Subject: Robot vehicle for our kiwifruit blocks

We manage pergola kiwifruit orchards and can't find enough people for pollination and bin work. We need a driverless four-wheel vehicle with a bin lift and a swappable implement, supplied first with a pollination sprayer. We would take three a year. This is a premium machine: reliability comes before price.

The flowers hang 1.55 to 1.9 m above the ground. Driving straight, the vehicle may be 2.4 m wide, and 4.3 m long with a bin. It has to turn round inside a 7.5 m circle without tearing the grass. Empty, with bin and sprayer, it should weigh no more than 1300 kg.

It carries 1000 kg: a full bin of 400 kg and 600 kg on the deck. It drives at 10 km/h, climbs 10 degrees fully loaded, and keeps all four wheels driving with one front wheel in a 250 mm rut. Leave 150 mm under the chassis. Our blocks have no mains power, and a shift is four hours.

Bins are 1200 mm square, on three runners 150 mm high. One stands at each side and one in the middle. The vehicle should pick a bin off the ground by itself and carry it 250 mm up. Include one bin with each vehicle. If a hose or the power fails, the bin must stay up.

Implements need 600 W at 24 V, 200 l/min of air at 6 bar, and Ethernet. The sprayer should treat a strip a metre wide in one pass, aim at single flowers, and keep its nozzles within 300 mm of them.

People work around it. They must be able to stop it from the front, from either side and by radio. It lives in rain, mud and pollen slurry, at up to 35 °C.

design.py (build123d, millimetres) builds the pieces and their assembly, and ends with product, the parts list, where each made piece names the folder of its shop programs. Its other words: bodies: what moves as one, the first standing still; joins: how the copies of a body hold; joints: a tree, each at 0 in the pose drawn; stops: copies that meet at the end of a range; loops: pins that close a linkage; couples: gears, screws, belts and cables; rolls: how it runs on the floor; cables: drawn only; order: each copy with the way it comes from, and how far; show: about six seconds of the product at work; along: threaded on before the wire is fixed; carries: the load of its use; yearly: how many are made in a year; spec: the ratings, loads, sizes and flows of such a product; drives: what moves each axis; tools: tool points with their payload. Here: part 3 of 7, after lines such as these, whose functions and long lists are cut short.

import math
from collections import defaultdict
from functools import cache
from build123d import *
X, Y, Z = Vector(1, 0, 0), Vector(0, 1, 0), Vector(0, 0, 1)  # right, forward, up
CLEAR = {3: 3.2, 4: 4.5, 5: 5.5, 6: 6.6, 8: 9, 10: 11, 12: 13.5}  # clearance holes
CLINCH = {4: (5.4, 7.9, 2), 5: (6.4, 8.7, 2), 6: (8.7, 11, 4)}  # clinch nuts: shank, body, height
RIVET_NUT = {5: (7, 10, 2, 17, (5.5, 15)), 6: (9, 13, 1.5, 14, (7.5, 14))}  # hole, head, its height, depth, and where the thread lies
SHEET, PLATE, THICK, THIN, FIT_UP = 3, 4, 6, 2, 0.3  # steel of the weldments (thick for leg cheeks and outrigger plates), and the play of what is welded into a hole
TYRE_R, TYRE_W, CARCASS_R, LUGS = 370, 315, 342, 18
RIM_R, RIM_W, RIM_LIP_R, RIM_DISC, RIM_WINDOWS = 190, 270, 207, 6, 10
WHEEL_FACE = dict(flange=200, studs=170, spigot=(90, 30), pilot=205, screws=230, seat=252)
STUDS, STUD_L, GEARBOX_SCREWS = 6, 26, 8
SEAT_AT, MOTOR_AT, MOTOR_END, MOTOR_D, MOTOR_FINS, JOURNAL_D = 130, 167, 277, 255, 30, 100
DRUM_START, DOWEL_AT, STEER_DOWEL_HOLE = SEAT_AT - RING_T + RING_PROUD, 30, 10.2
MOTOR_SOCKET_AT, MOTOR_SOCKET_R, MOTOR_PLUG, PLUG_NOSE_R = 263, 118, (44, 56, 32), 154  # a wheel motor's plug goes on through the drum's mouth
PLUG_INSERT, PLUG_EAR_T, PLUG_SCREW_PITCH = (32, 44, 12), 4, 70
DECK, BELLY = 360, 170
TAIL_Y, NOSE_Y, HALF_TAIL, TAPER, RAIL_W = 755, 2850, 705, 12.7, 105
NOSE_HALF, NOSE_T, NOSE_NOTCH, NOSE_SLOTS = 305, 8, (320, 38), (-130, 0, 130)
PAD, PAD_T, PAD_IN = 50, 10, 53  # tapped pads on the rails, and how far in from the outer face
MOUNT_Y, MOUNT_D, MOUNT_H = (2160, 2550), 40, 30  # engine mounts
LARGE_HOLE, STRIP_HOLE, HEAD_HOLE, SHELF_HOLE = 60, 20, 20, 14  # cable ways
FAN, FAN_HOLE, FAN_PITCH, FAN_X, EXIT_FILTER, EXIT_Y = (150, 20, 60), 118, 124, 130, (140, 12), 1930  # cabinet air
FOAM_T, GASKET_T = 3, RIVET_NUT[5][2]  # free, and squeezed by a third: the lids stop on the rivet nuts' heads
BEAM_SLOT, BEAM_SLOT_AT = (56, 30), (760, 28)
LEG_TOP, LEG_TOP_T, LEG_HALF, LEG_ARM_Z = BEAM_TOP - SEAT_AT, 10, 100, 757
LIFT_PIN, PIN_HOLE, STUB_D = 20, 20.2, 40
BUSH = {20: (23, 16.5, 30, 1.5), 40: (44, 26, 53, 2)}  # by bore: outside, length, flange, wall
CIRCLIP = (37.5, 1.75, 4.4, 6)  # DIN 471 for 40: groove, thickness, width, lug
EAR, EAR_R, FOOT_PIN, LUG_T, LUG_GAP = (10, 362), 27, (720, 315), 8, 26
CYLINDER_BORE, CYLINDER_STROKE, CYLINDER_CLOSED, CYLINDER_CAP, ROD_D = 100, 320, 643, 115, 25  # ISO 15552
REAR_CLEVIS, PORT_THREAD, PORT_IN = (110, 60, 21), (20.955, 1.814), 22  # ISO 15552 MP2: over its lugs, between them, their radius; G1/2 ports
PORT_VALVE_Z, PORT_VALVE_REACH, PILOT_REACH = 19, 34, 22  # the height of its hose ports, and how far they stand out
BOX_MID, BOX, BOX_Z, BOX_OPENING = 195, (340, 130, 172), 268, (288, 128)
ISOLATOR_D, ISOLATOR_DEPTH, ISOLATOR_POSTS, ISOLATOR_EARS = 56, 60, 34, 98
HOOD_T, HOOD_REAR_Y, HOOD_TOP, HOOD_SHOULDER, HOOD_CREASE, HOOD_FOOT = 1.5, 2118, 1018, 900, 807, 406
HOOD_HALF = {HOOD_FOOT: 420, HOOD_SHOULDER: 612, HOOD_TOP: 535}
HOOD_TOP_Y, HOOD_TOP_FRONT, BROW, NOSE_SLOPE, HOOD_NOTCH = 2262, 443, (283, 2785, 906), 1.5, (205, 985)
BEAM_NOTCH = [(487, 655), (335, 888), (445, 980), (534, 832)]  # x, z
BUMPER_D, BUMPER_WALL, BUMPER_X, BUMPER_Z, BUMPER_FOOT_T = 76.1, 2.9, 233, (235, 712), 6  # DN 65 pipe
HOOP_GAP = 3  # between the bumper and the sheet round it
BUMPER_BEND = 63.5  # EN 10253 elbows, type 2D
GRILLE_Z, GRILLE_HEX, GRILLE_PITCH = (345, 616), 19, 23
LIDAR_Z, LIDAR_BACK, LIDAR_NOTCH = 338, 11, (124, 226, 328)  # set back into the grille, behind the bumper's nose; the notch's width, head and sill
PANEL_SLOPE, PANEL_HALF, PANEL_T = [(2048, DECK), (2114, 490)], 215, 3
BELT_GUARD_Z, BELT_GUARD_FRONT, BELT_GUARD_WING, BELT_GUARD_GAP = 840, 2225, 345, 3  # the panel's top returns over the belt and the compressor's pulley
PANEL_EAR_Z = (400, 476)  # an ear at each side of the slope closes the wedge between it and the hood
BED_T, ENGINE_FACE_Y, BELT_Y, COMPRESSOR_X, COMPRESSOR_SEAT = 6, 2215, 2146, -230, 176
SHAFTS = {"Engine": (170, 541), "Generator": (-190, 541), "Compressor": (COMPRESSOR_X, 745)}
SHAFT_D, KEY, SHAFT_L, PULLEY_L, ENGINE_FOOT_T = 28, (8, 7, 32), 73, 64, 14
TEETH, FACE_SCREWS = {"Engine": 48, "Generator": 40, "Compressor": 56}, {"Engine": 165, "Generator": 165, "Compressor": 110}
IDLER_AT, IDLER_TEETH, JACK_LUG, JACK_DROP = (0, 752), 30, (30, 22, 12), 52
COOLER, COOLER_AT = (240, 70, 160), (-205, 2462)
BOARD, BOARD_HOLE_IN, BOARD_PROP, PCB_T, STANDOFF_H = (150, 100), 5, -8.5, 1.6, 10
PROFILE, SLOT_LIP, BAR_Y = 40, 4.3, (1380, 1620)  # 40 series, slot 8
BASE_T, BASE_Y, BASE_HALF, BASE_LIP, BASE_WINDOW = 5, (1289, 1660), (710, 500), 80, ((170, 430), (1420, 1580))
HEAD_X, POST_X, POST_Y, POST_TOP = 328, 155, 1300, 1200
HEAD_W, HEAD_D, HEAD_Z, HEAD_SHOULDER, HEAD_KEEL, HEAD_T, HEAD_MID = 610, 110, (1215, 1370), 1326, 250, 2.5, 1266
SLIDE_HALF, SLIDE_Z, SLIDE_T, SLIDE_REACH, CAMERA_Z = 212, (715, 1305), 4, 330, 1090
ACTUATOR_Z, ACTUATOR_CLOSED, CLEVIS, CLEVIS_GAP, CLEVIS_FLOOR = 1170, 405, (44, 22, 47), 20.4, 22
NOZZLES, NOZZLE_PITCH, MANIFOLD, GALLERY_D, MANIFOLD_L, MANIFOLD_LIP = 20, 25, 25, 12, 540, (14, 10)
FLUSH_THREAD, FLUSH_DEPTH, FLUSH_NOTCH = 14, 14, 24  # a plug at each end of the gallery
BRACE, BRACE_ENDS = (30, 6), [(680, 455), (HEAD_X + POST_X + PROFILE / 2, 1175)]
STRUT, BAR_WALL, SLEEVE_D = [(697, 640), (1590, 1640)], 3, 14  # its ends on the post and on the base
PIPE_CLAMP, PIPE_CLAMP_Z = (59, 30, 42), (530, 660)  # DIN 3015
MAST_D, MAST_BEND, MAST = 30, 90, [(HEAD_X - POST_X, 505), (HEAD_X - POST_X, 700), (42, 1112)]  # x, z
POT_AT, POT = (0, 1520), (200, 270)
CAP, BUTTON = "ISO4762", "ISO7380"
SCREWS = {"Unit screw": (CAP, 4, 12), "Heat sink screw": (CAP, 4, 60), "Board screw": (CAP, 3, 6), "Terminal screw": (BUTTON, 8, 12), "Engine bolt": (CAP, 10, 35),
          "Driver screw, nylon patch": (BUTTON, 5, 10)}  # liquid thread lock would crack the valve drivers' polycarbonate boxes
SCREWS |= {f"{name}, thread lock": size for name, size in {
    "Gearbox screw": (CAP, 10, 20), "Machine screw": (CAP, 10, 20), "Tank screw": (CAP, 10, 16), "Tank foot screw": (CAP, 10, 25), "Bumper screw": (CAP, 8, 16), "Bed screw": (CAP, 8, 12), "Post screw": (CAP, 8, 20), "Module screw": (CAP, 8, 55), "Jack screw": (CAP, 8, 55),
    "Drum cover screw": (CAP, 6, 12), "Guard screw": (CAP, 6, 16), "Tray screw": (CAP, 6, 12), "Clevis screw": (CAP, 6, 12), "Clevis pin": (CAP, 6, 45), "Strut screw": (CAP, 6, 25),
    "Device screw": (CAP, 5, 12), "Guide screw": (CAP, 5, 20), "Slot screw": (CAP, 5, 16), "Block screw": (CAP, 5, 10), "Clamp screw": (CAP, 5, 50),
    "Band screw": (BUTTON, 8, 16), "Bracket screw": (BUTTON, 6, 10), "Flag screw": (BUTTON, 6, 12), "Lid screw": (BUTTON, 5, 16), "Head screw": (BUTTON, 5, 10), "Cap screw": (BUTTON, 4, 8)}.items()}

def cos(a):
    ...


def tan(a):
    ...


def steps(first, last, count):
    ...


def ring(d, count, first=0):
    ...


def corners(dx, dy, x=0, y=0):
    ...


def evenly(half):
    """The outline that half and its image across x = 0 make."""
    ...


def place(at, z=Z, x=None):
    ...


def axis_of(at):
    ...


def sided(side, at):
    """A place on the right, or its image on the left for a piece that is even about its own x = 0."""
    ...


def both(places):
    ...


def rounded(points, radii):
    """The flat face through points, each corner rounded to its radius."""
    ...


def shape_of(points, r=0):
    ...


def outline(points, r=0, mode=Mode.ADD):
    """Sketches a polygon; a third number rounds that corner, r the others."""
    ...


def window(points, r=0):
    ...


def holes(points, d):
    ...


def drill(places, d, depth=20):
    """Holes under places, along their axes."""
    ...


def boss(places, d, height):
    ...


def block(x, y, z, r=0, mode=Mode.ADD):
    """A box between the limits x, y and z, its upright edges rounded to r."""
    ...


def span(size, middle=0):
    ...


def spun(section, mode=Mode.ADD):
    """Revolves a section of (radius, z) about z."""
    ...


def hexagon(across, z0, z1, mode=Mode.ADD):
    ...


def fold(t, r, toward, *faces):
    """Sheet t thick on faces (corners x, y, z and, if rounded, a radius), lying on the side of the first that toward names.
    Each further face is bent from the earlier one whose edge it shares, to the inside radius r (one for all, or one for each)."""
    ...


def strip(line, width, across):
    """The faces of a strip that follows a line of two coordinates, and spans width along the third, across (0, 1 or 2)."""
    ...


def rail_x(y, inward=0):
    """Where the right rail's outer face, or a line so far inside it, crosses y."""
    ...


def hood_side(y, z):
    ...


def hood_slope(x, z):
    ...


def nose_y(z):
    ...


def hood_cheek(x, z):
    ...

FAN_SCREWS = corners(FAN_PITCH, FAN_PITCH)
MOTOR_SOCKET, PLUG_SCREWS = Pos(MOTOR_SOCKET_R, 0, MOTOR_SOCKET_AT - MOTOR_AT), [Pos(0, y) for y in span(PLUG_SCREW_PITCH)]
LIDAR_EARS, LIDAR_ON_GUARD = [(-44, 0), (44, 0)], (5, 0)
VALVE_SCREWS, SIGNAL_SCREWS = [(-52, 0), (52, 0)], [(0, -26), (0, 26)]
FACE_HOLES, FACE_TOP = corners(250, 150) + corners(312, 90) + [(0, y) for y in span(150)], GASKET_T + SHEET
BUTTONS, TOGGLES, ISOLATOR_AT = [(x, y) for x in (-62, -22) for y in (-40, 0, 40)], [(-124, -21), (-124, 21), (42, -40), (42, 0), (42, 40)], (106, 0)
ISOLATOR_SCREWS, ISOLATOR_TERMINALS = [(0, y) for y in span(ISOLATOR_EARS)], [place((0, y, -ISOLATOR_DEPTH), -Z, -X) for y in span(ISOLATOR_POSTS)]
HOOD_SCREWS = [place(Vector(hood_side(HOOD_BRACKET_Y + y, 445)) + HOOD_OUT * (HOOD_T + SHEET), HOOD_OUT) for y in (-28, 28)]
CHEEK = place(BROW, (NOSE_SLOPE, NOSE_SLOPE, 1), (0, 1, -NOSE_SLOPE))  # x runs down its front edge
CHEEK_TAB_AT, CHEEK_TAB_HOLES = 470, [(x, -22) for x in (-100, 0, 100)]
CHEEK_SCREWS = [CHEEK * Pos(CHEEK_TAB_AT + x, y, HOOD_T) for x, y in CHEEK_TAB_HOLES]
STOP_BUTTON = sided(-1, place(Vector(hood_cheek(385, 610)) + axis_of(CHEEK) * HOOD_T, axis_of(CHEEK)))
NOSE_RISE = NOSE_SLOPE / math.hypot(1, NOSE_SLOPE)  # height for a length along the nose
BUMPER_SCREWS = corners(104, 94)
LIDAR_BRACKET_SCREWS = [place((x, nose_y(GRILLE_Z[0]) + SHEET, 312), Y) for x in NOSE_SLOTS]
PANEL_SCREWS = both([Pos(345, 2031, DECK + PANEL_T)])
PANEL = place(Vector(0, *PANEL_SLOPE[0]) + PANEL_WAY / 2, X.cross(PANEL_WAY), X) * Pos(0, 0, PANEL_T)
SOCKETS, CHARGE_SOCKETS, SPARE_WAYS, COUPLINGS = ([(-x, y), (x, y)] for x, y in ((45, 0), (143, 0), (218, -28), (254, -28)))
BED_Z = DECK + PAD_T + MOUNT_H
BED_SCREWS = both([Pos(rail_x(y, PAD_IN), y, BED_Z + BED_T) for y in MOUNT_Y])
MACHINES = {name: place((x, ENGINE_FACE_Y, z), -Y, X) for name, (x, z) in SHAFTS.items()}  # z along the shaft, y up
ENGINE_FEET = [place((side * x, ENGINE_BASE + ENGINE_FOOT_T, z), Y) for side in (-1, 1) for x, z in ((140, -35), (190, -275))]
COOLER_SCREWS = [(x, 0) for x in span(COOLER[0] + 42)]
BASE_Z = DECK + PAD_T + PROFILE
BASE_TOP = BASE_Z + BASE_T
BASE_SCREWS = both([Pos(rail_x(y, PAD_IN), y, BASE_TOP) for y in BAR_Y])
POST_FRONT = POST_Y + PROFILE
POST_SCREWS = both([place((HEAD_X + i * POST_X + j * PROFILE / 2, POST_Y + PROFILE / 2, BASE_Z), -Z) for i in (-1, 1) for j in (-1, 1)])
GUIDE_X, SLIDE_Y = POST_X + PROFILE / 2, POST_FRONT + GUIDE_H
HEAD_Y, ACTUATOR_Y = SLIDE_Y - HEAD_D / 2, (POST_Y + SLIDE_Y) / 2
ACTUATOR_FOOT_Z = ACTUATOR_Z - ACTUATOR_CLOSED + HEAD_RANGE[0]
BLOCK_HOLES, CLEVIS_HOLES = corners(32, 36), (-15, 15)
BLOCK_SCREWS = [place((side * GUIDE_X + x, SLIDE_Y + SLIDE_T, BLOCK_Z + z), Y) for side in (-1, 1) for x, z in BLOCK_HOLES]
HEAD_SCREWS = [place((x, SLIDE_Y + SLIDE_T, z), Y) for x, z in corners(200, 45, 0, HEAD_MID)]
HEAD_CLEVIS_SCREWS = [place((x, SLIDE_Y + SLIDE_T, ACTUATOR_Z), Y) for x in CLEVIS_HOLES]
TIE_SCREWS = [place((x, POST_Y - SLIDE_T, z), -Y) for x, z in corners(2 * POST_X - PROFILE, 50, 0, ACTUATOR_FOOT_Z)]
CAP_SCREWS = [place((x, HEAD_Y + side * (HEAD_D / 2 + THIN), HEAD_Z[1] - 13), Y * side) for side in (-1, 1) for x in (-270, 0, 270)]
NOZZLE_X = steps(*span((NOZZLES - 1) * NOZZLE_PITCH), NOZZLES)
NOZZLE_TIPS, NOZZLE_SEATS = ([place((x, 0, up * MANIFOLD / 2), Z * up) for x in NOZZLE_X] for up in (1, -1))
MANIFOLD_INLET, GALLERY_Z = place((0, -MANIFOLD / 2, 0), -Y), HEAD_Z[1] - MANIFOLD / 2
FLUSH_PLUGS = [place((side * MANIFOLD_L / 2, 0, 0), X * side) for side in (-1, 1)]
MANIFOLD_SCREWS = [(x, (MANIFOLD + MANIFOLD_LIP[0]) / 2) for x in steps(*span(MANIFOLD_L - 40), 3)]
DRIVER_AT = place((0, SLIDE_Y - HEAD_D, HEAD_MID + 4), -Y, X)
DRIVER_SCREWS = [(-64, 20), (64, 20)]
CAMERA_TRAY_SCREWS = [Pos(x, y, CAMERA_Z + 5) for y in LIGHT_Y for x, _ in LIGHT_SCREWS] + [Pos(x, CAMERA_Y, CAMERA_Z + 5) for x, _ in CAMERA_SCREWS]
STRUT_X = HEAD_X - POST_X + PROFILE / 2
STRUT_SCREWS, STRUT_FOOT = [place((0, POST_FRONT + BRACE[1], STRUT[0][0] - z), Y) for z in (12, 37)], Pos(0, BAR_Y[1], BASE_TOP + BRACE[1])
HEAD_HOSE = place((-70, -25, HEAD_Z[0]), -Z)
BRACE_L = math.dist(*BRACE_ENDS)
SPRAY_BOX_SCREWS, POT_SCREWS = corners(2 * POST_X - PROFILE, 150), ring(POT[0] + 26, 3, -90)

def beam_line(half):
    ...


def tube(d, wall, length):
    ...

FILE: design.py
def make_operator_face():
    with BuildPart() as face:
        with BuildSketch():
            RectangleRounded(BOX[0] - 8, BOX[2] - 8, 4)
            holes(FACE_HOLES, CLEAR[5])
            holes([*BUTTONS, *TOGGLES], 22.3)
            holes([ISOLATOR_AT], ISOLATOR_D + 1)
            holes([(ISOLATOR_AT[0] + x, ISOLATOR_AT[1] + y) for x, y in ISOLATOR_SCREWS], CLINCH[5][0])
        extrude(amount=SHEET)
    return face.part


def make_operator_gasket():
    with BuildPart() as gasket:
        with BuildSketch():
            RectangleRounded(BOX[0] - 6, BOX[2] - 6, 4)
            RectangleRounded(*BOX_OPENING, 8, mode=Mode.SUBTRACT)
            holes(FACE_HOLES, RIVET_NUT[5][1] + 0.5)
        extrude(amount=FOAM_T)
    return gasket.part


def make_connection_panel():
    (y0, z0), (y1, z1) = PANEL_SLOPE
    foot = [(x, y, DECK) for x, y in evenly([(365, y0 - 30), (365, y0)])]
    slope = evenly([(365, y0, z0), (PANEL_HALF, y1, z1)])
    # The rest guards the belt: an upright behind the hood's notch, a strip that leans in the notch, and a roof under the silencer
    half, top = HOOD_NOTCH[0] - BELT_GUARD_GAP, BELT_GUARD_Z
    eave, wing = hood_slope(0, top)[1] + y1 - HOOD_REAR_Y, hood_slope(0, top + PANEL_T)[1] + BELT_GUARD_GAP
    upright = evenly([(PANEL_HALF, y1, z1), (PANEL_HALF, y1, HOOD_CREASE - 20, 5), (half, y1, HOOD_CREASE - 20), (half, y1, HOOD_CREASE)])
    roof = [(half, eave, top), (half, BELT_GUARD_FRONT, top, 10), (-BELT_GUARD_WING, BELT_GUARD_FRONT, top, 10), (-BELT_GUARD_WING, wing, top, 10), (-half, wing, top), (-half, eave, top)]
    root = [Vector(365, y0, z0) + Vector(PANEL_HALF - 365, y1 - y0, z1 - z0) * (z - z0) / (z1 - z0) for z in PANEL_EAR_Z]
    ears = [[(side * p.X, y, p.Z) for p, y in zip(root + root[::-1], (root[0].Y, root[1].Y, y1, y1))] for side in (-1, 1)]
    with BuildPart() as panel:
        fold(PANEL_T, PANEL_T, Z, foot, slope, upright, evenly([(half, y1, HOOD_CREASE), (half, eave, top)]), roof, *ears)
        drill(PANEL_SCREWS, CLEAR[6])
        drill([PANEL * Pos(x, y) for x, y in SOCKETS + CHARGE_SOCKETS], 32.5)
        drill([PANEL * Pos(x, y) for x, y in COUPLINGS + SPARE_WAYS], 22.3)
    return panel.part


# ---- Hood and bumper
def make_hood_spine():
    rear, top = HOOD_HALF[HOOD_TOP], HOOD_TOP
    crease, notch = hood_side(HOOD_REAR_Y, HOOD_CREASE), (HOOD_NOTCH[0], HOOD_REAR_Y, HOOD_CREASE)
    roof = evenly([(rear, HOOD_TOP_Y, top), hood_cheek(rear, top), hood_cheek(HOOD_TOP_FRONT, top)])
    slope = evenly([hood_slope(*HOOD_NOTCH), notch, crease, hood_slope(HOOD_HALF[HOOD_SHOULDER], HOOD_SHOULDER), (rear, HOOD_TOP_Y, top)])
    walls = [[(side * x, y, z) for x, y, z in (notch, crease, hood_side(HOOD_REAR_Y, HOOD_FOOT), (*notch[:2], HOOD_FOOT))] for side in (-1, 1)]
    hoop_x, hoop_z, ear_z = BUMPER_X + BUMPER_D / 2 + HOOP_GAP, BUMPER_Z[1] + NOSE_RISE * (BUMPER_D / 2 + HOOP_GAP), GRILLE_Z[1] + 2
    nose = evenly([BROW, (BROW[0], nose_y(ear_z), ear_z), (hoop_x, nose_y(ear_z), ear_z), (hoop_x, nose_y(hoop_z), hoop_z, BUMPER_BEND + BUMPER_D / 2 + HOOP_GAP)])
    with BuildPart() as spine:
        fold(HOOD_T, 2, Z, roof, evenly([hood_cheek(HOOD_TOP_FRONT, top), BROW]), nose, slope, *walls)
    return spine.part


def hood_flank(side):
    edge, top = HOOD_HALF[HOOD_SHOULDER], HOOD_HALF[HOOD_TOP]
    front, rear = hood_cheek(edge, HOOD_SHOULDER), hood_slope(edge, HOOD_SHOULDER)
    wall = [hood_side(HOOD_REAR_Y, HOOD_FOOT), hood_side(2290, HOOD_FOOT), hood_side(2440, 772), front, rear, hood_side(HOOD_REAR_Y, HOOD_CREASE)]
    with BuildPart() as flank:
        fold(HOOD_T, 2, X, wall, [rear, front, hood_cheek(top, HOOD_TOP), (top, HOOD_TOP_Y, HOOD_TOP)])
        drill(HOOD_SCREWS, CLINCH[6][0])
    return flank.part if side > 0 else mirror(flank.part, Plane.YZ)


def make_right_hood_flank():
    return hood_flank(1)


def make_left_hood_flank():
    return hood_flank(-1)


def hood_cheek_plate(side):
    rim = [(HOOD_HALF[HOOD_TOP], HOOD_TOP), (HOOD_TOP_FRONT, HOOD_TOP), (BROW[0], BROW[2]), (BROW[0], 300), (BROW[0] + 14, 312), *BEAM_NOTCH, (HOOD_HALF[HOOD_SHOULDER], HOOD_SHOULDER)]
    with BuildPart() as cheek:
        extrude(rounded([Vector(hood_cheek(x, z)) for x, z in rim], [0] * 5 + [10, 35, 35, 10, 0]), HOOD_T, dir=axis_of(CHEEK))
        drill(CHEEK_SCREWS, CLEAR[6])
        if side < 0:
            drill([sided(-1, STOP_BUTTON)], 22.3)
    return cheek.part if side > 0 else mirror(cheek.part, Plane.YZ)


def make_right_hood_cheek():
    return hood_cheek_plate(1)


def make_left_hood_cheek():
    return hood_cheek_plate(-1)


BUMPER_PATH = [(-BUMPER_X, NOSE_Y + NOSE_T + BUMPER_FOOT_T, BUMPER_Z[0]), *[(-BUMPER_X, nose_y(z), z) for z in BUMPER_Z]]
BUMPER_PATH += [(-x, y, z) for x, y, z in BUMPER_PATH[::-1]]
BUMPER_RUNS = [Vector(b) - Vector(a) for a, b in zip(BUMPER_PATH, BUMPER_PATH[1:])]
BUMPER_TURNS = [0, *(u.get_angle(v) for u, v in zip(BUMPER_RUNS, BUMPER_RUNS[1:])), 0]
BUMPER_BACKS = [BUMPER_BEND * tan(turn / 2) for turn in BUMPER_TURNS]  # what each elbow takes from the pipes beside it
BUMPER_PIPES = [run.length - a - b for run, a, b in zip(BUMPER_RUNS, BUMPER_BACKS, BUMPER_BACKS[1:])]


def bent_tube(path, radius, d, wall):
    with BuildPart() as part:
        with BuildLine():
            FilletPolyline(*path, radius=radius)
        with BuildSketch(Plane(path[0], z_dir=Vector(path[1]) - Vector(path[0]))):
            Circle(d / 2)
            Circle(d / 2 - wall, mode=Mode.SUBTRACT)
        sweep()
    return part.part


def make_bumper_stay():
    return tube(BUMPER_D, BUMPER_WALL, BUMPER_PIPES[0])


def make_bumper_leg():
    return tube(BUMPER_D, BUMPER_WALL, BUMPER_PIPES[1])


def make_bumper():
    return tube(BUMPER_D, BUMPER_WALL, BUMPER_PIPES[2])


def make_bumper_foot():
    with BuildPart() as foot:
        with BuildSketch():
            RectangleRounded(140, 128, 15)
            holes(BUMPER_SCREWS, CLEAR[8])
            holes([(0, 0)], 12)  # vent
        extrude(amount=BUMPER_FOOT_T)
    return foot.part


def make_cheek_tab():
    leg = (CHEEK.inverse() * Pos(BUMPER_X, *BROW[1:])).position
    reach = leg.Y - math.sqrt((BUMPER_D / 2) ** 2 - (leg.Z + SHEET) ** 2)  # up to the bumper's leg
    with BuildPart() as tab:
        with BuildSketch(Plane.YZ):
            outline([(-120, -40, 8), (120, -40, 8), (120, reach), (-120, reach)])
            holes(CHEEK_TAB_HOLES, CLINCH[6][0])
        extrude(amount=SHEET / 2, both=True)
    return tab.part


GRILLE_FOOT, GRILLE_HEAD = ((nose_y(z), z) for z in GRILLE_Z)
GRILLE_FACE = place((0, *GRILLE_HEAD), (0, NOSE_SLOPE, 1), -X)
GRILLE_ROWS = [-22 - row * GRILLE_PITCH * cos(30) for row in range(14)]


def make_grille():
    half, top, (wide, head, sill) = BUMPER_X - BUMPER_D / 2, BUMPER_Z[1] - NOSE_RISE * (BUMPER_D / 2 + HOOP_GAP), LIDAR_NOTCH
    with BuildPart() as grille:
        fold(SHEET, SHEET, Y, evenly([(half, *GRILLE_FOOT), (half, nose_y(top), top, BUMPER_BEND - BUMPER_D / 2)]), evenly([(half, *GRILLE_FOOT), (half, GRILLE_FOOT[0], 298)]))
        with BuildSketch(Plane(GRILLE_FACE)):
            with Locations(*[(x, y) for row, y in enumerate(GRILLE_ROWS) for x in steps(*span((15 - row % 2) * GRILLE_PITCH), 16 - row % 2) if abs(x) > wide / 2 + 13 or y > 14 - head]):
                RegularPolygon(GRILLE_HEX / 2, 6, major_radius=False, rotation=30)
            outline(evenly([(wide / 2, -head - 60), (wide / 2, -head, 10)]))
        extrude(amount=SHEET, mode=Mode.SUBTRACT)
        block(span(wide), (NOSE_Y, GRILLE_FOOT[0] + 2 * SHEET), (sill, sill + 60), mode=Mode.SUBTRACT)
        drill(LIDAR_BRACKET_SCREWS, CLINCH[6][0])
    return grille.part


NOSE_LIDAR = Pos(0, GRILLE_FOOT[0] - LIDAR_BACK, LIDAR_Z)


def make_lidar_bracket():
    y = GRILLE_FOOT[0] + 2 * SHEET
    with BuildPart() as bracket:
        fold(SHEET, 4, -Y, *strip([(y, 296), (y, LIDAR_Z)], span(290), 0), *strip([(y, LIDAR_Z), (y - 50, LIDAR_Z)], span(LIDAR_NOTCH[0] - 8), 0))
        drill([at * Pos(0, 0, SHEET) for at in LIDAR_BRACKET_SCREWS], CLEAR[6])
        drill([NOSE_LIDAR * Pos(x, y) for x, y in LIDAR_EARS], CLINCH[5][0], 5)
    return bracket.part


# ---- Power unit
def make_engine_bed():
    with BuildPart() as bed:
        with BuildSketch():
            outline(evenly([(200, 2195), (290, 2130), (365, 2130), (390, 2510), (280, 2575), (90, 2575), (60, 2545)]), 15)
            window([(-330, 2250), (-80, 2250), (-80, 2520), (-200, 2520), (-330, 2470)], 25)
            window([(60, 2265), (280, 2265), (280, 2450), (60, 2450)], 25)  # under the oil drain
            holes([(at.position.X, at.position.Y) for at in BED_SCREWS], CLEAR[8])
            holes([((MACHINES["Engine"] * at).position.X, (MACHINES["Engine"] * at).position.Y) for at in ENGINE_FEET], CLEAR[10])
            holes([(COOLER_AT[0] + x, COOLER_AT[1] + y) for x, y in COOLER_SCREWS], 5)
        extrude(amount=BED_T)
    return bed.part


def make_engine_plate():
    foot, (left, right) = BED_Z + BED_T, span(COMPRESSOR_SEAT, COMPRESSOR_X)
    with BuildPart() as plate:
        with BuildSketch(Plane.XZ):
            outline([(left, foot), (295, foot), (295, 620, 40), (40, 790, 40), (COMPRESSOR_X + 60, 825, 40), (left, 825, 40)])
            for name, (x, z) in SHAFTS.items():
                holes([(x, z)], 80.4)
                holes([(x + u, z + v) for u, v in ring(FACE_SCREWS[name], 4, 45)], CLEAR[10])
            with Locations(IDLER_AT):
                SlotCenterToCenter(30, 12.5, rotation=90, mode=Mode.SUBTRACT)
            for opening in ([(-20, 440), (70, 440), (70, 660), (-20, 660)], [(right, 640), (-70, 640), (-70, 770), (right, 770)]):
                window(opening, 25)
        extrude(amount=BED_T)
    return plate.part


def make_jack_lug():
    """Its screw lifts the idler to tension the belt, and keeps it there."""
    with BuildPart() as lug:
        block(span(JACK_LUG[0]), span(JACK_LUG[1]), (0, JACK_LUG[2]))
        drill([Pos(0, 0, JACK_LUG[2])], 8)
    return lug.part


def make_engine_gusset():
    with BuildPart() as gusset:
        with BuildSketch(Plane.YZ):
            outline([(0, 0), (190, 0), (190, 15), (15, 230), (0, 230)])
        extrude(amount=BED_T)
    return gusset.part


# ---- Pollination module
def bar(y, nuts=()):
    half = round(rail_x(y, PAD_IN) + 25)
    with BuildPart() as part:
        with BuildSketch(Plane.YZ):
            Rectangle(PROFILE, PROFILE)
            Rectangle(PROFILE - 2 * BAR_WALL, PROFILE - 2 * BAR_WALL, mode=Mode.SUBTRACT)
        extrude(amount=half, both=True)
        drill(both([Pos(rail_x(y, PAD_IN), 0, PROFILE / 2)]), CLEAR[8], PROFILE)
        drill(both([Pos(rail_x(y, PAD_IN), 0, PROFILE / 2)]), SLEEVE_D + 0.5)
        for x in nuts:
            drill([Pos(x, 0, PROFILE / 2)], RIVET_NUT[6][0])
    return part.part


def make_rear_bar():
    return bar(BAR_Y[0])


def make_front_bar():
    return bar(BAR_Y[1], span(2 * STRUT_X))


def make_bar_sleeve():
    """Carries the screw's force through the hollow bar."""
    return tube(SLEEVE_D, (SLEEVE_D - CLEAR[8]) / 2, PROFILE - BAR_WALL)


def make_module_base():
    (rear, front), (wide, narrow) = BASE_Y, BASE_HALF
    deck = evenly([(wide, rear, BASE_Z), (wide, rear + 60, BASE_Z, 20), (narrow, front, BASE_Z, 20)])
    with BuildPart() as base:
        fold(BASE_T, 6.5, Z, deck, evenly([(wide, rear, BASE_Z), (wide, rear, BASE_Z + BASE_LIP, 12)]))
        drill(BASE_SCREWS + POST_SCREWS, CLEAR[8])
        for side in (-1, 1):
            block([side * x for x in BASE_WINDOW[0]], BASE_WINDOW[1], (BASE_Z, BASE_TOP), 25, Mode.SUBTRACT)
        drill([Pos(POT_AT[0] + x, POT_AT[1] + y, BASE_TOP) for x, y in POT_SCREWS], 5)
        drill(both([Pos(STRUT_X, 0) * STRUT_FOOT]), RIVET_NUT[6][1] + 1)
        drill(both([place((BRACE_ENDS[0][0], rear, BRACE_ENDS[0][1]), -Y)]), CLEAR[6], BASE_T)
    return base.part


def make_post():
    """80 x 40 profile, slot 8."""
    slot = evenly([(4.1, 1), (4.1, -SLOT_LIP), (10, -SLOT_LIP), (10, -7.3), (4, -12.8)])
    mouths = [Pos(x, y) * Rot(0, 0, 0 if y > 0 else 180) for x, y in corners(PROFILE, PROFILE)] + [Pos(side * PROFILE, 0) * Rot(0, 0, -90 * side) for side in (-1, 1)]
    with BuildPart() as post:
        with BuildSketch():
            RectangleRounded(2 * PROFILE, PROFILE, 4)
            with Locations(*mouths):
                window(slot)
            window(evenly([(6, -15.7), (6, -11), (12.5, -4), (12.5, 4), (6, 11), (6, 15.7)]))
            holes([(side * PROFILE / 2, 0) for side in (-1, 1)], 6.8)
        extrude(amount=POST_TOP - BASE_TOP)
        drill([place((side * PROFILE / 2, 0, 0), -Z) for side in (-1, 1)], 8, 22)
    return post.part


def make_brace():
    with BuildPart() as brace:
        block((-BRACE[0] / 2, BRACE_L + BRACE[0] / 2), span(BRACE[0]), span(BRACE[1]))
        drill([Pos(0, 0, BRACE[1])], 6)
        drill([Pos(BRACE_L, 0, BRACE[1])], CLEAR[5])
    return brace.part


def make_strut():
    (top, knee), (heel, toe) = STRUT
    with BuildPart() as strut:
        fold(BRACE[1], 8, Y, *strip([(POST_FRONT, top), (POST_FRONT, knee), (heel, BASE_TOP), (toe, BASE_TOP)], span(BRACE[0]), 0))
        drill(STRUT_SCREWS, CLEAR[5], BRACE[1])
        drill([STRUT_FOOT], CLEAR[6], BRACE[1])
    return strut.part


def make_post_tie():
    with BuildPart() as tie:
        with BuildSketch(Plane.XZ):
            RectangleRounded(2 * POST_X, 80, 8)
            holes([(at.position.X, at.position.Z - ACTUATOR_FOOT_Z) for at in TIE_SCREWS], CLEAR[5])
            holes([(x, 0) for x in CLEVIS_HOLES], CLEAR[6])
        extrude(amount=SLIDE_T)
    return tie.part


def make_clevis():
    width, height, depth = CLEVIS
    with BuildPart() as clevis:
        block(span(width), span(height), (0, depth))
        block(span(CLEVIS_GAP), span(height), (CLEVIS_FLOOR, depth), mode=Mode.SUBTRACT)
        drill([place((width / 2, 0, SLIDE_Y - ACTUATOR_Y), X)], 6.2, width / 2)
        drill([place((-width / 2, 0, SLIDE_Y - ACTUATOR_Y), -X)], 6, width / 2)
        drill([place((x, 0, 0), -Z) for x in CLEVIS_HOLES], 5, 17)
        drill([place((x, 0, 0), -Z) for x in CLEVIS_HOLES], 6, 12)
    return clevis.part


def make_head_slide():
    low, arm, top = SLIDE_Z[0], CAMERA_Z - SLIDE_T, SLIDE_Z[1]
    web = evenly([(SLIDE_HALF, SLIDE_Y, low), (SLIDE_HALF, SLIDE_Y, arm), (150, SLIDE_Y, arm + 25, 15), (125, SLIDE_Y, top, 15)])
    flank = [(SLIDE_Y, low), (SLIDE_Y + 45, low, 10), (SLIDE_Y + SLIDE_REACH, arm - 36, 10), (SLIDE_Y + SLIDE_REACH, arm), (SLIDE_Y, arm)]
    with BuildPart() as slide:
        fold(SLIDE_T, 5, Y, web, *[[(side * SLIDE_HALF, *p) for p in flank] for side in (-1, 1)])
        with BuildSketch(Plane.XZ.offset(-SLIDE_Y)):
            outline(evenly([(135, low + 85), (135, arm - 10)]), 20)
        extrude(amount=-SLIDE_T, mode=Mode.SUBTRACT)
        with BuildSketch(Plane.YZ):
            for triangle in ([(32, 40), (32, 320), (152, 185)], [(52, 345), (168, 208), (285, 345)]):
                outline([(SLIDE_Y + y, low + z) for y, z in triangle], 10)
        extrude(amount=SLIDE_HALF, both=True, mode=Mode.SUBTRACT)
        drill(BLOCK_SCREWS + HEAD_SCREWS, CLEAR[5], SLIDE_T)
        drill(HEAD_CLEVIS_SCREWS, CLEAR[6])
    return slide.part


def make_camera_tray():
    front = SLIDE_Y + SLIDE_REACH + 25
    with BuildPart() as tray:
        fold(SLIDE_T, 5, -Z, *strip([(SLIDE_Y + 30, CAMERA_Z), (front, CAMERA_Z), (front, CAMERA_Z - 40)], span(HEAD_W + 4), 0))
        drill(CAMERA_TRAY_SCREWS, CLINCH[5][0])
    return tray.part


HEAD_LINE = [(HEAD_KEEL / 2, HEAD_Z[0]), (HEAD_W / 2, HEAD_SHOULDER), (HEAD_W / 2, HEAD_Z[1])]


def head_face(screws):
    with BuildPart() as face:
        with BuildSketch(Plane.XZ):
            outline(evenly([*HEAD_LINE[:2], (HEAD_W / 2, HEAD_Z[1] - THIN)]))
            holes({(at.position.X, at.position.Z) for at in CAP_SCREWS}, CLINCH[4][0])
            holes(screws, CLINCH[5][0])
            with Locations(*[(side * 88, HEAD_MID) for side in (-1, 1)]):
                SlotOverall(36, 14, rotation=90, mode=Mode.SUBTRACT)
            holes([(0, DRIVER_AT.position.Z)], 24)
        extrude(amount=HEAD_T / 2, both=True)
    return face.part


def make_head_front():
    return head_face([(at.position.X, at.position.Z) for at in HEAD_SCREWS])


def make_head_back():
    return head_face([(x, DRIVER_AT.position.Z + z) for x, z in DRIVER_SCREWS])


def make_head_belly():
    with BuildPart() as belly:
        fold(HEAD_T, 3, X, *strip(beam_line(HEAD_LINE), span(HEAD_D - 2 * HEAD_T), 1))
        drill(both([HEAD_HOSE]), HEAD_HOLE)  # one for the hose, and one drains
        block(span(HEAD_W + 2), span(FLUSH_NOTCH), (GALLERY_Z - FLUSH_NOTCH / 2, HEAD_Z[1]), mode=Mode.SUBTRACT)  # the way to the flushing plugs
    return belly.part


def make_head_cap():
    top = HEAD_Z[1]
    with BuildPart() as cap:
        fold(THIN, THIN, -Y, *strip(beam_line([(HEAD_D / 2, top), (HEAD_D / 2, top - 22)]), span(HEAD_W + 4), 0))
        drill([Pos(0, -HEAD_Y) * at for at in CAP_SCREWS], CLEAR[4])
        drill([Pos(x, 0, top + THIN) for x in NOZZLE_X], 8)
        drill([Pos(x, y, top + THIN) for x, y in MANIFOLD_SCREWS], CLEAR[5])
    return cap.part


def manifold_section():
    half, (wide, thick) = MANIFOLD / 2, MANIFOLD_LIP
    return [(-half, -half), (half, -half), (half, half - thick), (half + wide, half - thick), (half + wide, half), (-half, half)]


def make_manifold():
    half, thick = MANIFOLD / 2, MANIFOLD_LIP[1]
    with BuildPart() as manifold:
        with BuildSketch(Plane.YZ):
            outline(manifold_section())
            holes([(0, 0)], GALLERY_D)
        extrude(amount=MANIFOLD_L / 2, both=True)
        drill([*NOZZLE_TIPS, MANIFOLD_INLET], 6, half - 1)
        drill(NOZZLE_SEATS, 6.5, half - 1)
        drill(FLUSH_PLUGS, FLUSH_THREAD, FLUSH_DEPTH)
        drill([Pos(x, y, half) for x, y in MANIFOLD_SCREWS], 5, thick)
    return manifold.part


MAST_PATH = [(x, POST_Y - PIPE_CLAMP[2] / 2, z) for x, z in MAST]
MAST_WAY = Vector(MAST_PATH[-1]) - Vector(MAST_PATH[-2])
HOSE_TEE, TEE_SCREW = place(MAST_PATH[-1], MAST_WAY, Y.cross(MAST_WAY)), place((0, -MAST_D / 2, -15), -Y)


def make_hose_mast():
    with BuildPart() as mast:
        add(bent_tube(MAST_PATH, MAST_BEND, MAST_D, 2))
        drill([HOSE_TEE * TEE_SCREW], CLEAR[5], MAST_D / 4)
    return mast.part


# ---- Bought parts
def make_cap_screw(d, length):
    head, key = {3: (5.5, 2.5), 4: (7, 3), 5: (8.5, 4), 6: (10, 5), 8: (13, 6), 10: (16, 8)}[d]
    with BuildPart() as screw:
        spun([(0, -length), (d / 2 - 0.4, -length), (d / 2, 0.4 - length), (d / 2, 0), (head / 2, 0), (head / 2, 0.9 * d), (head / 2 - 0.1 * d, d), (0, d)])
        hexagon(key, 0.45 * d, d, Mode.SUBTRACT)
    return screw.part


def make_button_screw(d, length):
    head, high, key = {4: (7.6, 2.2, 2.5), 5: (9.5, 2.75, 3), 6: (10.5, 3.3, 4), 8: (14, 4.4, 5)}[d]
    with BuildPart() as screw:
        spun([(0, -length), (d / 2 - 0.4, -length), (d / 2, 0.4 - length), (d / 2, 0), (head / 2, 0), (head / 2, 0.15 * high), (0.38 * head, 0.7 * high), (0.62 * key, high), (0, high)])
        hexagon(key, 0.4 * high, high, Mode.SUBTRACT)
    return screw.part


def make_screw(name):
    standard, d, length = SCREWS[name]
    return (make_cap_screw if standard == CAP else make_button_screw)(d, length)


def make_set_screw():
    with BuildPart() as screw:
        boss([Pos(0, 0, -10)], 8, 10)
        hexagon(4, -4, 0, Mode.SUBTRACT)
    return screw.part


def make_nut(d, across, high):
    with BuildPart() as nut:
        hexagon(across, 0, high)
        drill([Pos(0, 0, high)], d, high)
    return nut.part


def make_lock_nut(d, across, high, whole):
    with BuildPart() as nut:
        hexagon(across, 0, high)
        spun([(0, high), (0.47 * across, high), (0.4 * across, whole), (0, whole)])
        drill([Pos(0, 0, whole)], d, whole)
    return nut.part


def make_flange_nut():
    with BuildPart() as nut:
        hexagon(18, 0, 12)
        spun([(0, 0), (13, 0), (13, 1.8), (9, 3.4), (8.5, 13), (0, 13)])
        drill([Pos(0, 0, 13)], 12, 13)
    return nut.part


def make_screw_plug():
    with BuildPart() as plug_:
        spun([(0, -10), (FLUSH_THREAD / 2 - 1, -10), (FLUSH_THREAD / 2, -9), (FLUSH_THREAD / 2, 0), (9.5, 0), (9.5, 5), (0, 5)])
        hexagon(6, -2, 5, Mode.SUBTRACT)
    return plug_.part


def make_elbow(angle):
    """It starts along z, and turns toward x."""
    with BuildPart() as elbow:
        with BuildSketch():
            Circle(BUMPER_D / 2)
            Circle(BUMPER_D / 2 - BUMPER_WALL, mode=Mode.SUBTRACT)
        revolve(axis=Axis((BUMPER_BEND, 0, 0), Y), revolution_arc=angle)
    return elbow.part


def make_rivet_nut(d):
    hole, head, high, depth, (first, last) = RIVET_NUT[d]
    with BuildPart() as nut:
        spun([(0, -depth), (hole / 2 - 0.4, -depth), (hole / 2, 0.4 - depth), (hole / 2, 0), (head / 2, 0), (head / 2, high), (0, high)])
        drill([Pos(0, 0, high)], d, high + last)
        drill([Pos(0, 0, high)], 0.8 * hole, high + first)
    return nut.part


def make_clinch_nut(d):
    shank, body, high = CLINCH[d]
    with BuildPart() as nut:
        spun([(d / 2, -0.9), (shank / 2, -0.9), (shank / 2, 0), (body / 2, 0), (body / 2, high), (d / 2, high)])
    return nut.part


SLOT_NUT_THREAD = 5  # thread diameter
SLOT_NUT_L = 22  # length along the groove
SLOT_NUT_W = 13.5  # width under the lips
SLOT_NUT_B = 6.4  # thickness under the lips
SLOT_NUT_EDGE = 4  # height of the upright sides, above the bevels
SLOT_NUT_NECK = 7.8  # width of the rib that stands in the opening
SLOT_NUT_RIB = 1.2  # height of that rib
SLOT_NUT_END = 8  # from the thread's axis to the near end
SLOT_NUT_BALL = 3.5  # diameter of the sprung ball
SLOT_NUT_OUT = 1.3  # the ball stands out, pressed in by the groove's floor


def make_slot_nut():
    low = SLOT_NUT_W / 2 - (SLOT_NUT_B - SLOT_NUT_EDGE)  # half the width of the underside, between 45 degree bevels
    with BuildPart() as nut:
        with BuildSketch(Plane.YZ.offset(-SLOT_NUT_END)):
            with BuildLine():
                Polyline((-SLOT_NUT_W / 2, 0), (-SLOT_NUT_W / 2, -SLOT_NUT_EDGE), (-low, -SLOT_NUT_B), (low, -SLOT_NUT_B), (SLOT_NUT_W / 2, -SLOT_NUT_EDGE), (SLOT_NUT_W / 2, 0),
                         (SLOT_NUT_NECK / 2, 0), (SLOT_NUT_NECK / 2, SLOT_NUT_RIB), (-SLOT_NUT_NECK / 2, SLOT_NUT_RIB), (-SLOT_NUT_NECK / 2, 0), close=True)
            make_face()
        extrude(amount=SLOT_NUT_L)
        with Locations((SLOT_NUT_L - SLOT_NUT_END - SLOT_NUT_BALL / 2 - 0.6, 0, SLOT_NUT_BALL / 2 - SLOT_NUT_B - SLOT_NUT_OUT)):
            Sphere(SLOT_NUT_BALL / 2)  # the sprung ball, which presses on the groove's floor
        Cylinder(SLOT_NUT_THREAD / 2, 4 * SLOT_NUT_B, mode=Mode.SUBTRACT)
    return nut.part


STANDOFF_M = 3  # both threads, major diameter
STANDOFF_PITCH = 0.5  # thread pitch
STANDOFF_STUD = 6  # stud length
STANDOFF_AF = 5.5  # width across flats
STANDOFF_DEPTH = 6  # female thread depth

def make_standoff():
    up, down = (Align.CENTER, Align.CENTER, Align.MIN), (Align.CENTER, Align.CENTER, Align.MAX)
    with BuildPart() as standoff:
        Cylinder(0.59 * STANDOFF_AF, STANDOFF_H, align=up)
        chamfer(standoff.edges().filter_by(GeomType.CIRCLE), 0.08 * STANDOFF_AF)  # turned ends, which cut the hexagon's corners
        with BuildSketch():
            RegularPolygon(STANDOFF_AF / 2, 6, major_radius=False, rotation=30)
        extrude(amount=STANDOFF_H, mode=Mode.INTERSECT)
        with Locations((0, 0, STANDOFF_H)):
            Cylinder(STANDOFF_M / 2, STANDOFF_DEPTH, align=down, mode=Mode.SUBTRACT)  # female thread, at its major diameter
        Cylinder(STANDOFF_M / 2 - 0.65 * STANDOFF_PITCH, 1.5 * STANDOFF_PITCH, align=down)  # undercut
        with Locations((0, 0, -1.5 * STANDOFF_PITCH)):
            Cylinder(STANDOFF_M / 2, STANDOFF_STUD - 1.5 * STANDOFF_PITCH, align=down)  # stud
        chamfer(standoff.edges().group_by(Axis.Z)[0], 0.6 * STANDOFF_PITCH)
    return standoff.part


def make_nail(d, length, head):
    with BuildPart() as nail:
        spun([(0, 0.3 * d - length), (d / 2, 1.9 * d - length), (d / 2, 0), (head / 2, 0), (head / 2, 0.3 * d), (0, 0.3 * d)])
    return nail.part


def make_bush(d):
    outside, length, flange, wall = BUSH[d]
    with BuildPart() as bush:
        spun([(d / 2, wall - length), (outside / 2 - 0.3, wall - length), (outside / 2, wall - length + 0.8), (outside / 2, 0), (flange / 2, 0), (flange / 2, wall), (d / 2, wall)])
    return bush.part


def make_circlip():
    groove, thick, width, lug = CIRCLIP
    with BuildPart() as clip:
        with BuildSketch():
            with Locations((0, 0.2 * width)):
                Circle(groove / 2 + 0.8 * width)
            Rectangle(3 * lug, groove / 2 + 0.8 * lug, align=(Align.CENTER, Align.MAX))
            Circle(groove / 2, mode=Mode.SUBTRACT)
            Rectangle(0.9 * lug, groove, align=(Align.CENTER, Align.MAX), mode=Mode.SUBTRACT)
        extrude(amount=thick)
    return clip.part


def make_key():
    with BuildPart() as key:
        with BuildSketch():
            SlotOverall(KEY[2], KEY[0])
        extrude(amount=KEY[1])
    return key.part


def make_grommet(hole, bore, t):
    lip = hole / 2 + min(hole / 16, 2.5)
    with BuildPart() as grommet:
        spun([(bore / 2, -t - 2.2), (lip, -t - 2.2, 0.8), (lip, -t), (hole / 2, -t), (hole / 2, 0), (lip, 0), (lip, 2.2, 0.8), (bore / 2, 2.2)])
    return grommet.part


def make_slot_grommet():
    t = SHEET + PLATE
    with BuildPart() as grommet:
        for grow, z, high, mode in ((0, -t, t, Mode.ADD), (4, 0, 2, Mode.ADD), (4, -t - 2, 2, Mode.ADD), (-5, -t - 2, t + 4, Mode.SUBTRACT)):
            with BuildSketch(Plane.XY.offset(z)):
                SlotOverall(BEAM_SLOT[0] + grow, BEAM_SLOT[1] + grow)
            extrude(amount=high, mode=mode)
    return grommet.part


def make_gland():
    with BuildPart() as gland:
        hexagon(36, 0, 8)
        spun([(11, -12), (16, -12), (16, 14), (18, 14), (18, 35, 6), (11, 35)])
        drill([Pos(0, 0, 10)], 22)
    return gland.part


def make_rubber_mount():
    with BuildPart() as mount:
        boss([Pos()], MOUNT_D, MOUNT_H)
        boss([Pos(0, 0, -23)], 8, 23)
        drill([Pos(0, 0, MOUNT_H)], 8, 8)
    return mount.part


def make_tyre():
    half = TYRE_W / 2
    skin = [(RIM_R, RIM_W / 2), (RIM_LIP_R, RIM_W / 2), (RIM_LIP_R + 8, half - 14, 10), (265, half - 6, 60), (CARCASS_R - 12, half - 16, 40), (CARCASS_R, 50, 150)]
    air = [(RIM_R, RIM_W / 2 - 14), (265, half - 18, 50), (CARCASS_R - 22, half - 28, 30), (CARCASS_R - 11, 50)]
    tread = [(290, half - 20), (302, half), (TYRE_R - 10, half - 8, 20), (TYRE_R, 70, 150)]
    whole = lambda side: [*side, *[(p[0], -p[1], *p[2:]) for p in side[::-1]]]
    bar_ = [(-112, -12), (-80, -12), (-12, 62, 60), (26, half + 1), (-12, half + 1), (-42, 78, 40)]
    with BuildPart() as tyre:
        for side in (-1, 1):
            with BuildSketch(*[Plane.YZ.rotated((0, 0, (k + side / 4) * 360 / LUGS)).offset(260) for k in range(LUGS)]):
                outline([(p[0], side * p[1], *p[2:]) for p in bar_[::side]])
            extrude(amount=120)
        revolve(Plane.YZ * shape_of(whole(tread)), Axis.Z, mode=Mode.INTERSECT)
        spun(whole(skin))
        spun(whole(air), Mode.SUBTRACT)
    return tyre.part


def make_rim():
    """z runs outboard from the hub face."""
    half, well = RIM_W / 2, RIM_R - 20
    bed = [(RIM_LIP_R, half), (RIM_R, half), (RIM_R, half - 30), (well, half - 48), (well, 30), (RIM_R - 4, 5), (RIM_R, 30 - half), (RIM_R, -half), (RIM_LIP_R, -half)]
    under = [(RIM_LIP_R, -half - 4), (RIM_R - 3, -half - 4, 4), (RIM_R - 3, 30 - half), (RIM_R - 7, 4), (well - 3, 29), (well - 3, half - 47), (RIM_R - 3, half - 29), (RIM_R - 3, half + 4, 4), (RIM_LIP_R, half + 4)]
    with BuildPart() as rim:
        spun([*bed, *under])
        spun([(WHEEL_FACE["spigot"][0] / 2 + 0.15, 0), (108, 0), (well - 2, 45), (well - 2, 50), (108, RIM_DISC), (WHEEL_FACE["spigot"][0] / 2 + 0.15, RIM_DISC)])
        with BuildSketch():
            with PolarLocations(0, RIM_WINDOWS, 18):
                outline([(110, 0), (158, -33), (158, 33)], 5)
        extrude(amount=60, mode=Mode.SUBTRACT)
        drill([Pos(x, y, RIM_DISC) for x, y in ring(WHEEL_FACE["studs"], STUDS)], 13)
    return rim.part


def make_gearbox(face):
    """The case of the planetary stage; z runs from the output face toward the motor."""
    pilot, seat = face["pilot"] / 2 - 0.03, face["seat"] / 2
    with BuildPart() as case:
        spun([(JOURNAL_D / 2, 20), (pilot - 18, 20), (pilot - 5, 45), (pilot - 5, SEAT_AT - 12), (pilot, SEAT_AT - 10), (pilot, SEAT_AT), (seat, SEAT_AT), (seat, SEAT_AT + 16), (100, SEAT_AT + 16), (100, MOTOR_AT),
              (0, MOTOR_AT), (0, 100.5), (JOURNAL_D / 2 + 10, 100.5), (JOURNAL_D / 2 + 10, 79.9), (JOURNAL_D / 2, 79.9)])
        drill([place((x, y, SEAT_AT), -Z) for x, y in ring(face["screws"], GEARBOX_SCREWS, 22.5)], 10, 15)
    return case.part


def make_output(face):
    (spigot, long), r = face["spigot"], JOURNAL_D / 2 - 0.05
    with BuildPart() as hub:
        spun([(0, -long), (spigot / 2, -long, 3), (spigot / 2, 0), (face["flange"] / 2, 0), (face["flange"] / 2, 18), (r + 15, 18), (r + 15, 19.9), (r, 19.9), (r, 80), (r + 9, 80), (r + 9, 100), (0, 100)])
        boss([place((x, y, 0), -Z) for x, y in ring(face["studs"], STUDS)], 12, STUD_L)
        if "dowel" in face:
            boss([place((x, y, 0), -Z) for x, y in ring(face["studs"], 1, DOWEL_AT)], face["dowel"], LEG_TOP_T - 1)
    return hub.part


def plug_insert(play):
    """The outline of a motor plug's insert; its cut corner is the key."""
    x, y = PLUG_INSERT[0] / 2 + play, PLUG_INSERT[1] / 2 + play
    return shape_of([(-x, -y), (x, -y), (x, y), (8 - x, y), (-x, y - 8)], 2)


def make_disc_motor(glands=()):
    """Without glands it has a socket in its back."""
    r, length = MOTOR_D / 2, MOTOR_END - MOTOR_AT
    with BuildPart() as motor:
        spun([(0, 0), (r, 0, 3), (r, 18), (r - 12, 18), (r - 12, length - 24), (r, length - 24), (r, length - 8, 3), (0, length - 8)])
        with PolarLocations(r - 7, MOTOR_FINS), Locations((0, 0, length / 2 - 3)):
            Box(13, 8, length - 40)
        with PolarLocations(r / 2 + 16, 16), Locations((0, 0, length - 4.5)):
            Box(r - 50, 5, 9)
        boss([Pos(0, 0, length - 8)], 100, 8)
        boss([Pos(x, y, length - 8) for x, y in ring(156, 4, 45)], 24, 8)
        drill([Pos(x, y, length) for x, y in ring(156, 4, 45)], 8, 6)
        block((r - 20, 141), span(76), (22, length - 20))  # terminal box, and its lid with four screws and a sunk panel
        with BuildSketch(Plane.YZ.offset(141)), Locations((0, length / 2 + 1)):
            RectangleRounded(80, 72, 8)
        extrude(amount=5)
        with BuildSketch(Plane.YZ.offset(146)), Locations((0, length / 2 + 1)):
            RectangleRounded(44, 32, 5)
        extrude(amount=-1.5, mode=Mode.SUBTRACT)
        drill([place((146, y, z), X) for y, z in corners(62, 54, 0, length / 2 + 1)], 7, 2)
        if glands:
            boss([place(at, Y) * Pos(0, 0, -2) for at in glands], 26, 10)
            boss([place(at, Y) for at in glands], 22, 22)
        else:
            seat, across = MOTOR_SOCKET.position.Z, (span(MOTOR_PLUG[0] + 2, MOTOR_SOCKET_R), span(PLUG_SCREW_PITCH + 18))
            block(*across, (seat - 18, seat), 5)
            block(*across, (seat, length), mode=Mode.SUBTRACT)
            extrude(MOTOR_SOCKET * plug_insert(0.2), PLUG_INSERT[2] + 1, dir=-Z, mode=Mode.SUBTRACT)
            drill([MOTOR_SOCKET * at for at in PLUG_SCREWS], 5, 12)
    return motor.part


def make_motor_plug():
    """Its cable leaves along x, away from the motor's axis."""
    length, width, height = MOTOR_PLUG
    with BuildPart() as plug_:
        block(span(length), span(width), (0, height), 6)
        block(span(16), span(PLUG_SCREW_PITCH + 14), (0, PLUG_EAR_T), 5)
        extrude(plug_insert(0), PLUG_INSERT[2], dir=-Z)
        boss([place((0, 0, height / 2), X)], 28, PLUG_NOSE_R - MOTOR_SOCKET_R)
        drill([at * Pos(0, 0, PLUG_EAR_T) for at in PLUG_SCREWS], CLEAR[5])
    return plug_.part


def make_motor_cap(d):
    """The brake or the encoder on the motor's back."""
    with BuildPart() as cap:
        spun([(0, 0), (d / 2, 0), (d / 2, 18, 3), (0, 18)])
    return cap.part


def make_park_brake():
    """Two sunk screws draw the armature off by hand, for towing."""
    screws = [Pos(0, y, 18) for y in span(120)]
    with BuildPart() as brake:
        add(make_motor_cap(170))
        drill(screws, 14, 6)
        boss([at * Pos(0, 0, -6) for at in screws], 10, 6)
        for at in screws:
            extrude(at * shape_of(ring(5 / cos(30), 6)), 4, dir=-Z, mode=Mode.SUBTRACT)
    return brake.part


CAP_AT, CAP_L, NOSE_L = 41, 45, 38
BARREL_END = CAP_AT + 138 + CYLINDER_STROKE
CAP_PORT, ROD_PORT = (place((0, -CYLINDER_CAP / 2, z), -Y, Z) for z in (CAP_AT + PORT_IN, BARREL_END - PORT_IN))


def make_cylinder_barrel():
    """z runs from the rear pin toward the rod."""
    over, gap, lug = REAR_CLEVIS
    with BuildPart() as barrel:
        for z in (CAP_AT, BARREL_END - CAP_L):
            block(span(CYLINDER_CAP), span(CYLINDER_CAP), (z, z + CAP_L), 12)
        block(span(CYLINDER_CAP - 6), span(CYLINDER_CAP - 6), (CAP_AT - 14, CAP_AT), 10)
        boss([Pos(0, 0, CAP_AT)], CYLINDER_BORE + 7, BARREL_END - CAP_AT)
        boss([Pos(x, y, CAP_AT - 22) for x, y in corners(89, 89)], 12, BARREL_END - CAP_AT + 22)
        for x, y in corners(89, 89):  # cap screws
            boss([Pos(x, y, CAP_AT - 24)], 16, 10)
            extrude(Pos(x, y, CAP_AT - 24) * shape_of(ring(9.2, 6)), 6, dir=Z, mode=Mode.SUBTRACT)
        drill([Pos(28, 0) * at for at in (CAP_PORT, ROD_PORT)], 12, 3)  # cushion screws
        drill([CAP_PORT], PORT_THREAD[0], 14)
        boss([Pos(0, 0, BARREL_END)], 55, NOSE_L)
        for x in (-over / 2, gap / 2):
            block((x, x + (over - gap) / 2), span(2 * lug), (0, CAP_AT - 14))
            boss([place((x, 0, 0), X)], 2 * lug, (over - gap) / 2)
        drill([place((over / 2, 0, 0), X)], LIFT_PIN + 0.05, over)
        drill([Pos(0, 0, BARREL_END - CAP_L)], CYLINDER_BORE, BARREL_END - CAP_AT - 2 * CAP_L)
        drill([Pos(0, 0, BARREL_END + NOSE_L)], ROD_D + 0.1, CAP_L + NOSE_L)
    return barrel.part


def make_cylinder_rod():
    """Its eye, ISO 8139 for M20 x 1.5, is the origin, and the piston lies toward -z."""
    piston = CAP_AT + CAP_L - CYLINDER_CLOSED
    with BuildPart() as rod:
        spun([(0, piston), (CYLINDER_BORE / 2 - 0.05, piston), (CYLINDER_BORE / 2 - 0.05, piston + 48), (ROD_D / 2, piston + 48), (ROD_D / 2, -88), (16, -88), (16, -40), (11, -28), (11, -15), (0, -15)])
        boss([place((0.5 - LUG_GAP / 2, 0, 0), X)], 50, LUG_GAP - 1)
        drill([place((LUG_GAP, 0, 0), X)], LIFT_PIN + 0.05, 2 * LUG_GAP)
    return rod.part


def make_port_valve():
    """A banjo: the hose comes in along x and the pilot hose along y; the knob on top sets the restrictor."""
    with BuildPart() as valve:
        spun([(0, -12), (PORT_THREAD[0] / 2 - 1, -12), (PORT_THREAD[0] / 2, -11), (PORT_THREAD[0] / 2, 0), (12, 0), (12, 6), (14, 6), (14, 32, 3), (6, 32), (6, 42), (0, 42)])
        hexagon(27, 0, 6)
        boss([place((0, 0, PORT_VALVE_Z), X)], 16, PORT_VALVE_REACH)
        boss([place((0, 0, PORT_VALVE_Z), Y)], 10, PILOT_REACH)
    return valve.part


def make_valve_block():
    with BuildPart() as valve:
        block(span(124), span(50), (0, 6), 5)
        block(span(84), span(70), (0, 42), 3)
        boss([Pos(x, 0, 42) for x in (-22, 22)], 30, 14)
        drill([Pos(x, y, 6) for x, y in VALVE_SCREWS], CLEAR[5])
    return valve.part


def make_dump_valve():
    with BuildPart() as valve:
        block(span(124), span(50), (0, 6), 5)
        block(span(84), span(70), (0, 42), 3)
        boss([Pos(22, 0, 42)], 30, 14)
        boss([place((-20, 35, 22), Y)], 36, 55)  # filter bowl
        drill([Pos(x, y, 6) for x, y in VALVE_SCREWS], CLEAR[5])
    return valve.part


def make_aftercooler():
    length, depth, height = COOLER
    with BuildPart() as cooler:
        block(span(length + 62), span(30), (0, 5), 5)
        block(span(length), span(depth), (0, height), 4)
        drill([place((0, depth / 2, height / 2), Y)], height - 24, 25)  # the fan's mouth
        boss([place((0, depth / 2 - 25, height / 2), Y)], 50, 22)
        with GridLocations(12, 1, 15, 1), Locations((0, -depth / 2, height / 2)):
            Box(8, 12, height - 30, mode=Mode.SUBTRACT)
        drill([Pos(x, y, 5) for x, y in COOLER_SCREWS], CLEAR[5])
    return cooler.part


def louvres(bore, z, high):
    """Slats across a round opening."""
    with Locations(*[(0, y, z + high / 2) for y in steps(*span(bore - 24), 8)]):
        Box(bore + 4, 3, high)


def make_filter_fan():
    size, out, depth = FAN
    with BuildPart() as fan:
        block(span(size), span(size), (0, 6), 8)
        spun([(0, -depth), (FAN_HOLE / 2 - 1, -depth), (FAN_HOLE / 2 - 1, 0), (size / 2 - 4, 0), (size / 2 - 6, out), (0, out)])
        drill([Pos(0, 0, out)], FAN_HOLE - 8, out + depth)
        louvres(FAN_HOLE - 8, 6, out - 6)
        boss([Pos(0, 0, -depth)], 46, 36)
        block(span(FAN_HOLE - 6), span(8), (-depth, 4 - depth))
        drill([Pos(x, y, 6) for x, y in FAN_SCREWS], CLEAR[5])
    return fan.part


def make_exit_filter():
    size, high = EXIT_FILTER
    with BuildPart() as frame:
        block(span(size), span(size), (0, high), 6)
        drill([Pos(0, 0, high)], FAN_HOLE - 4, high)
        louvres(FAN_HOLE - 4, 0, high)
        drill([place((x, y, 0), -Z) for x, y in FAN_SCREWS], 5, high - 2)
    return frame.part
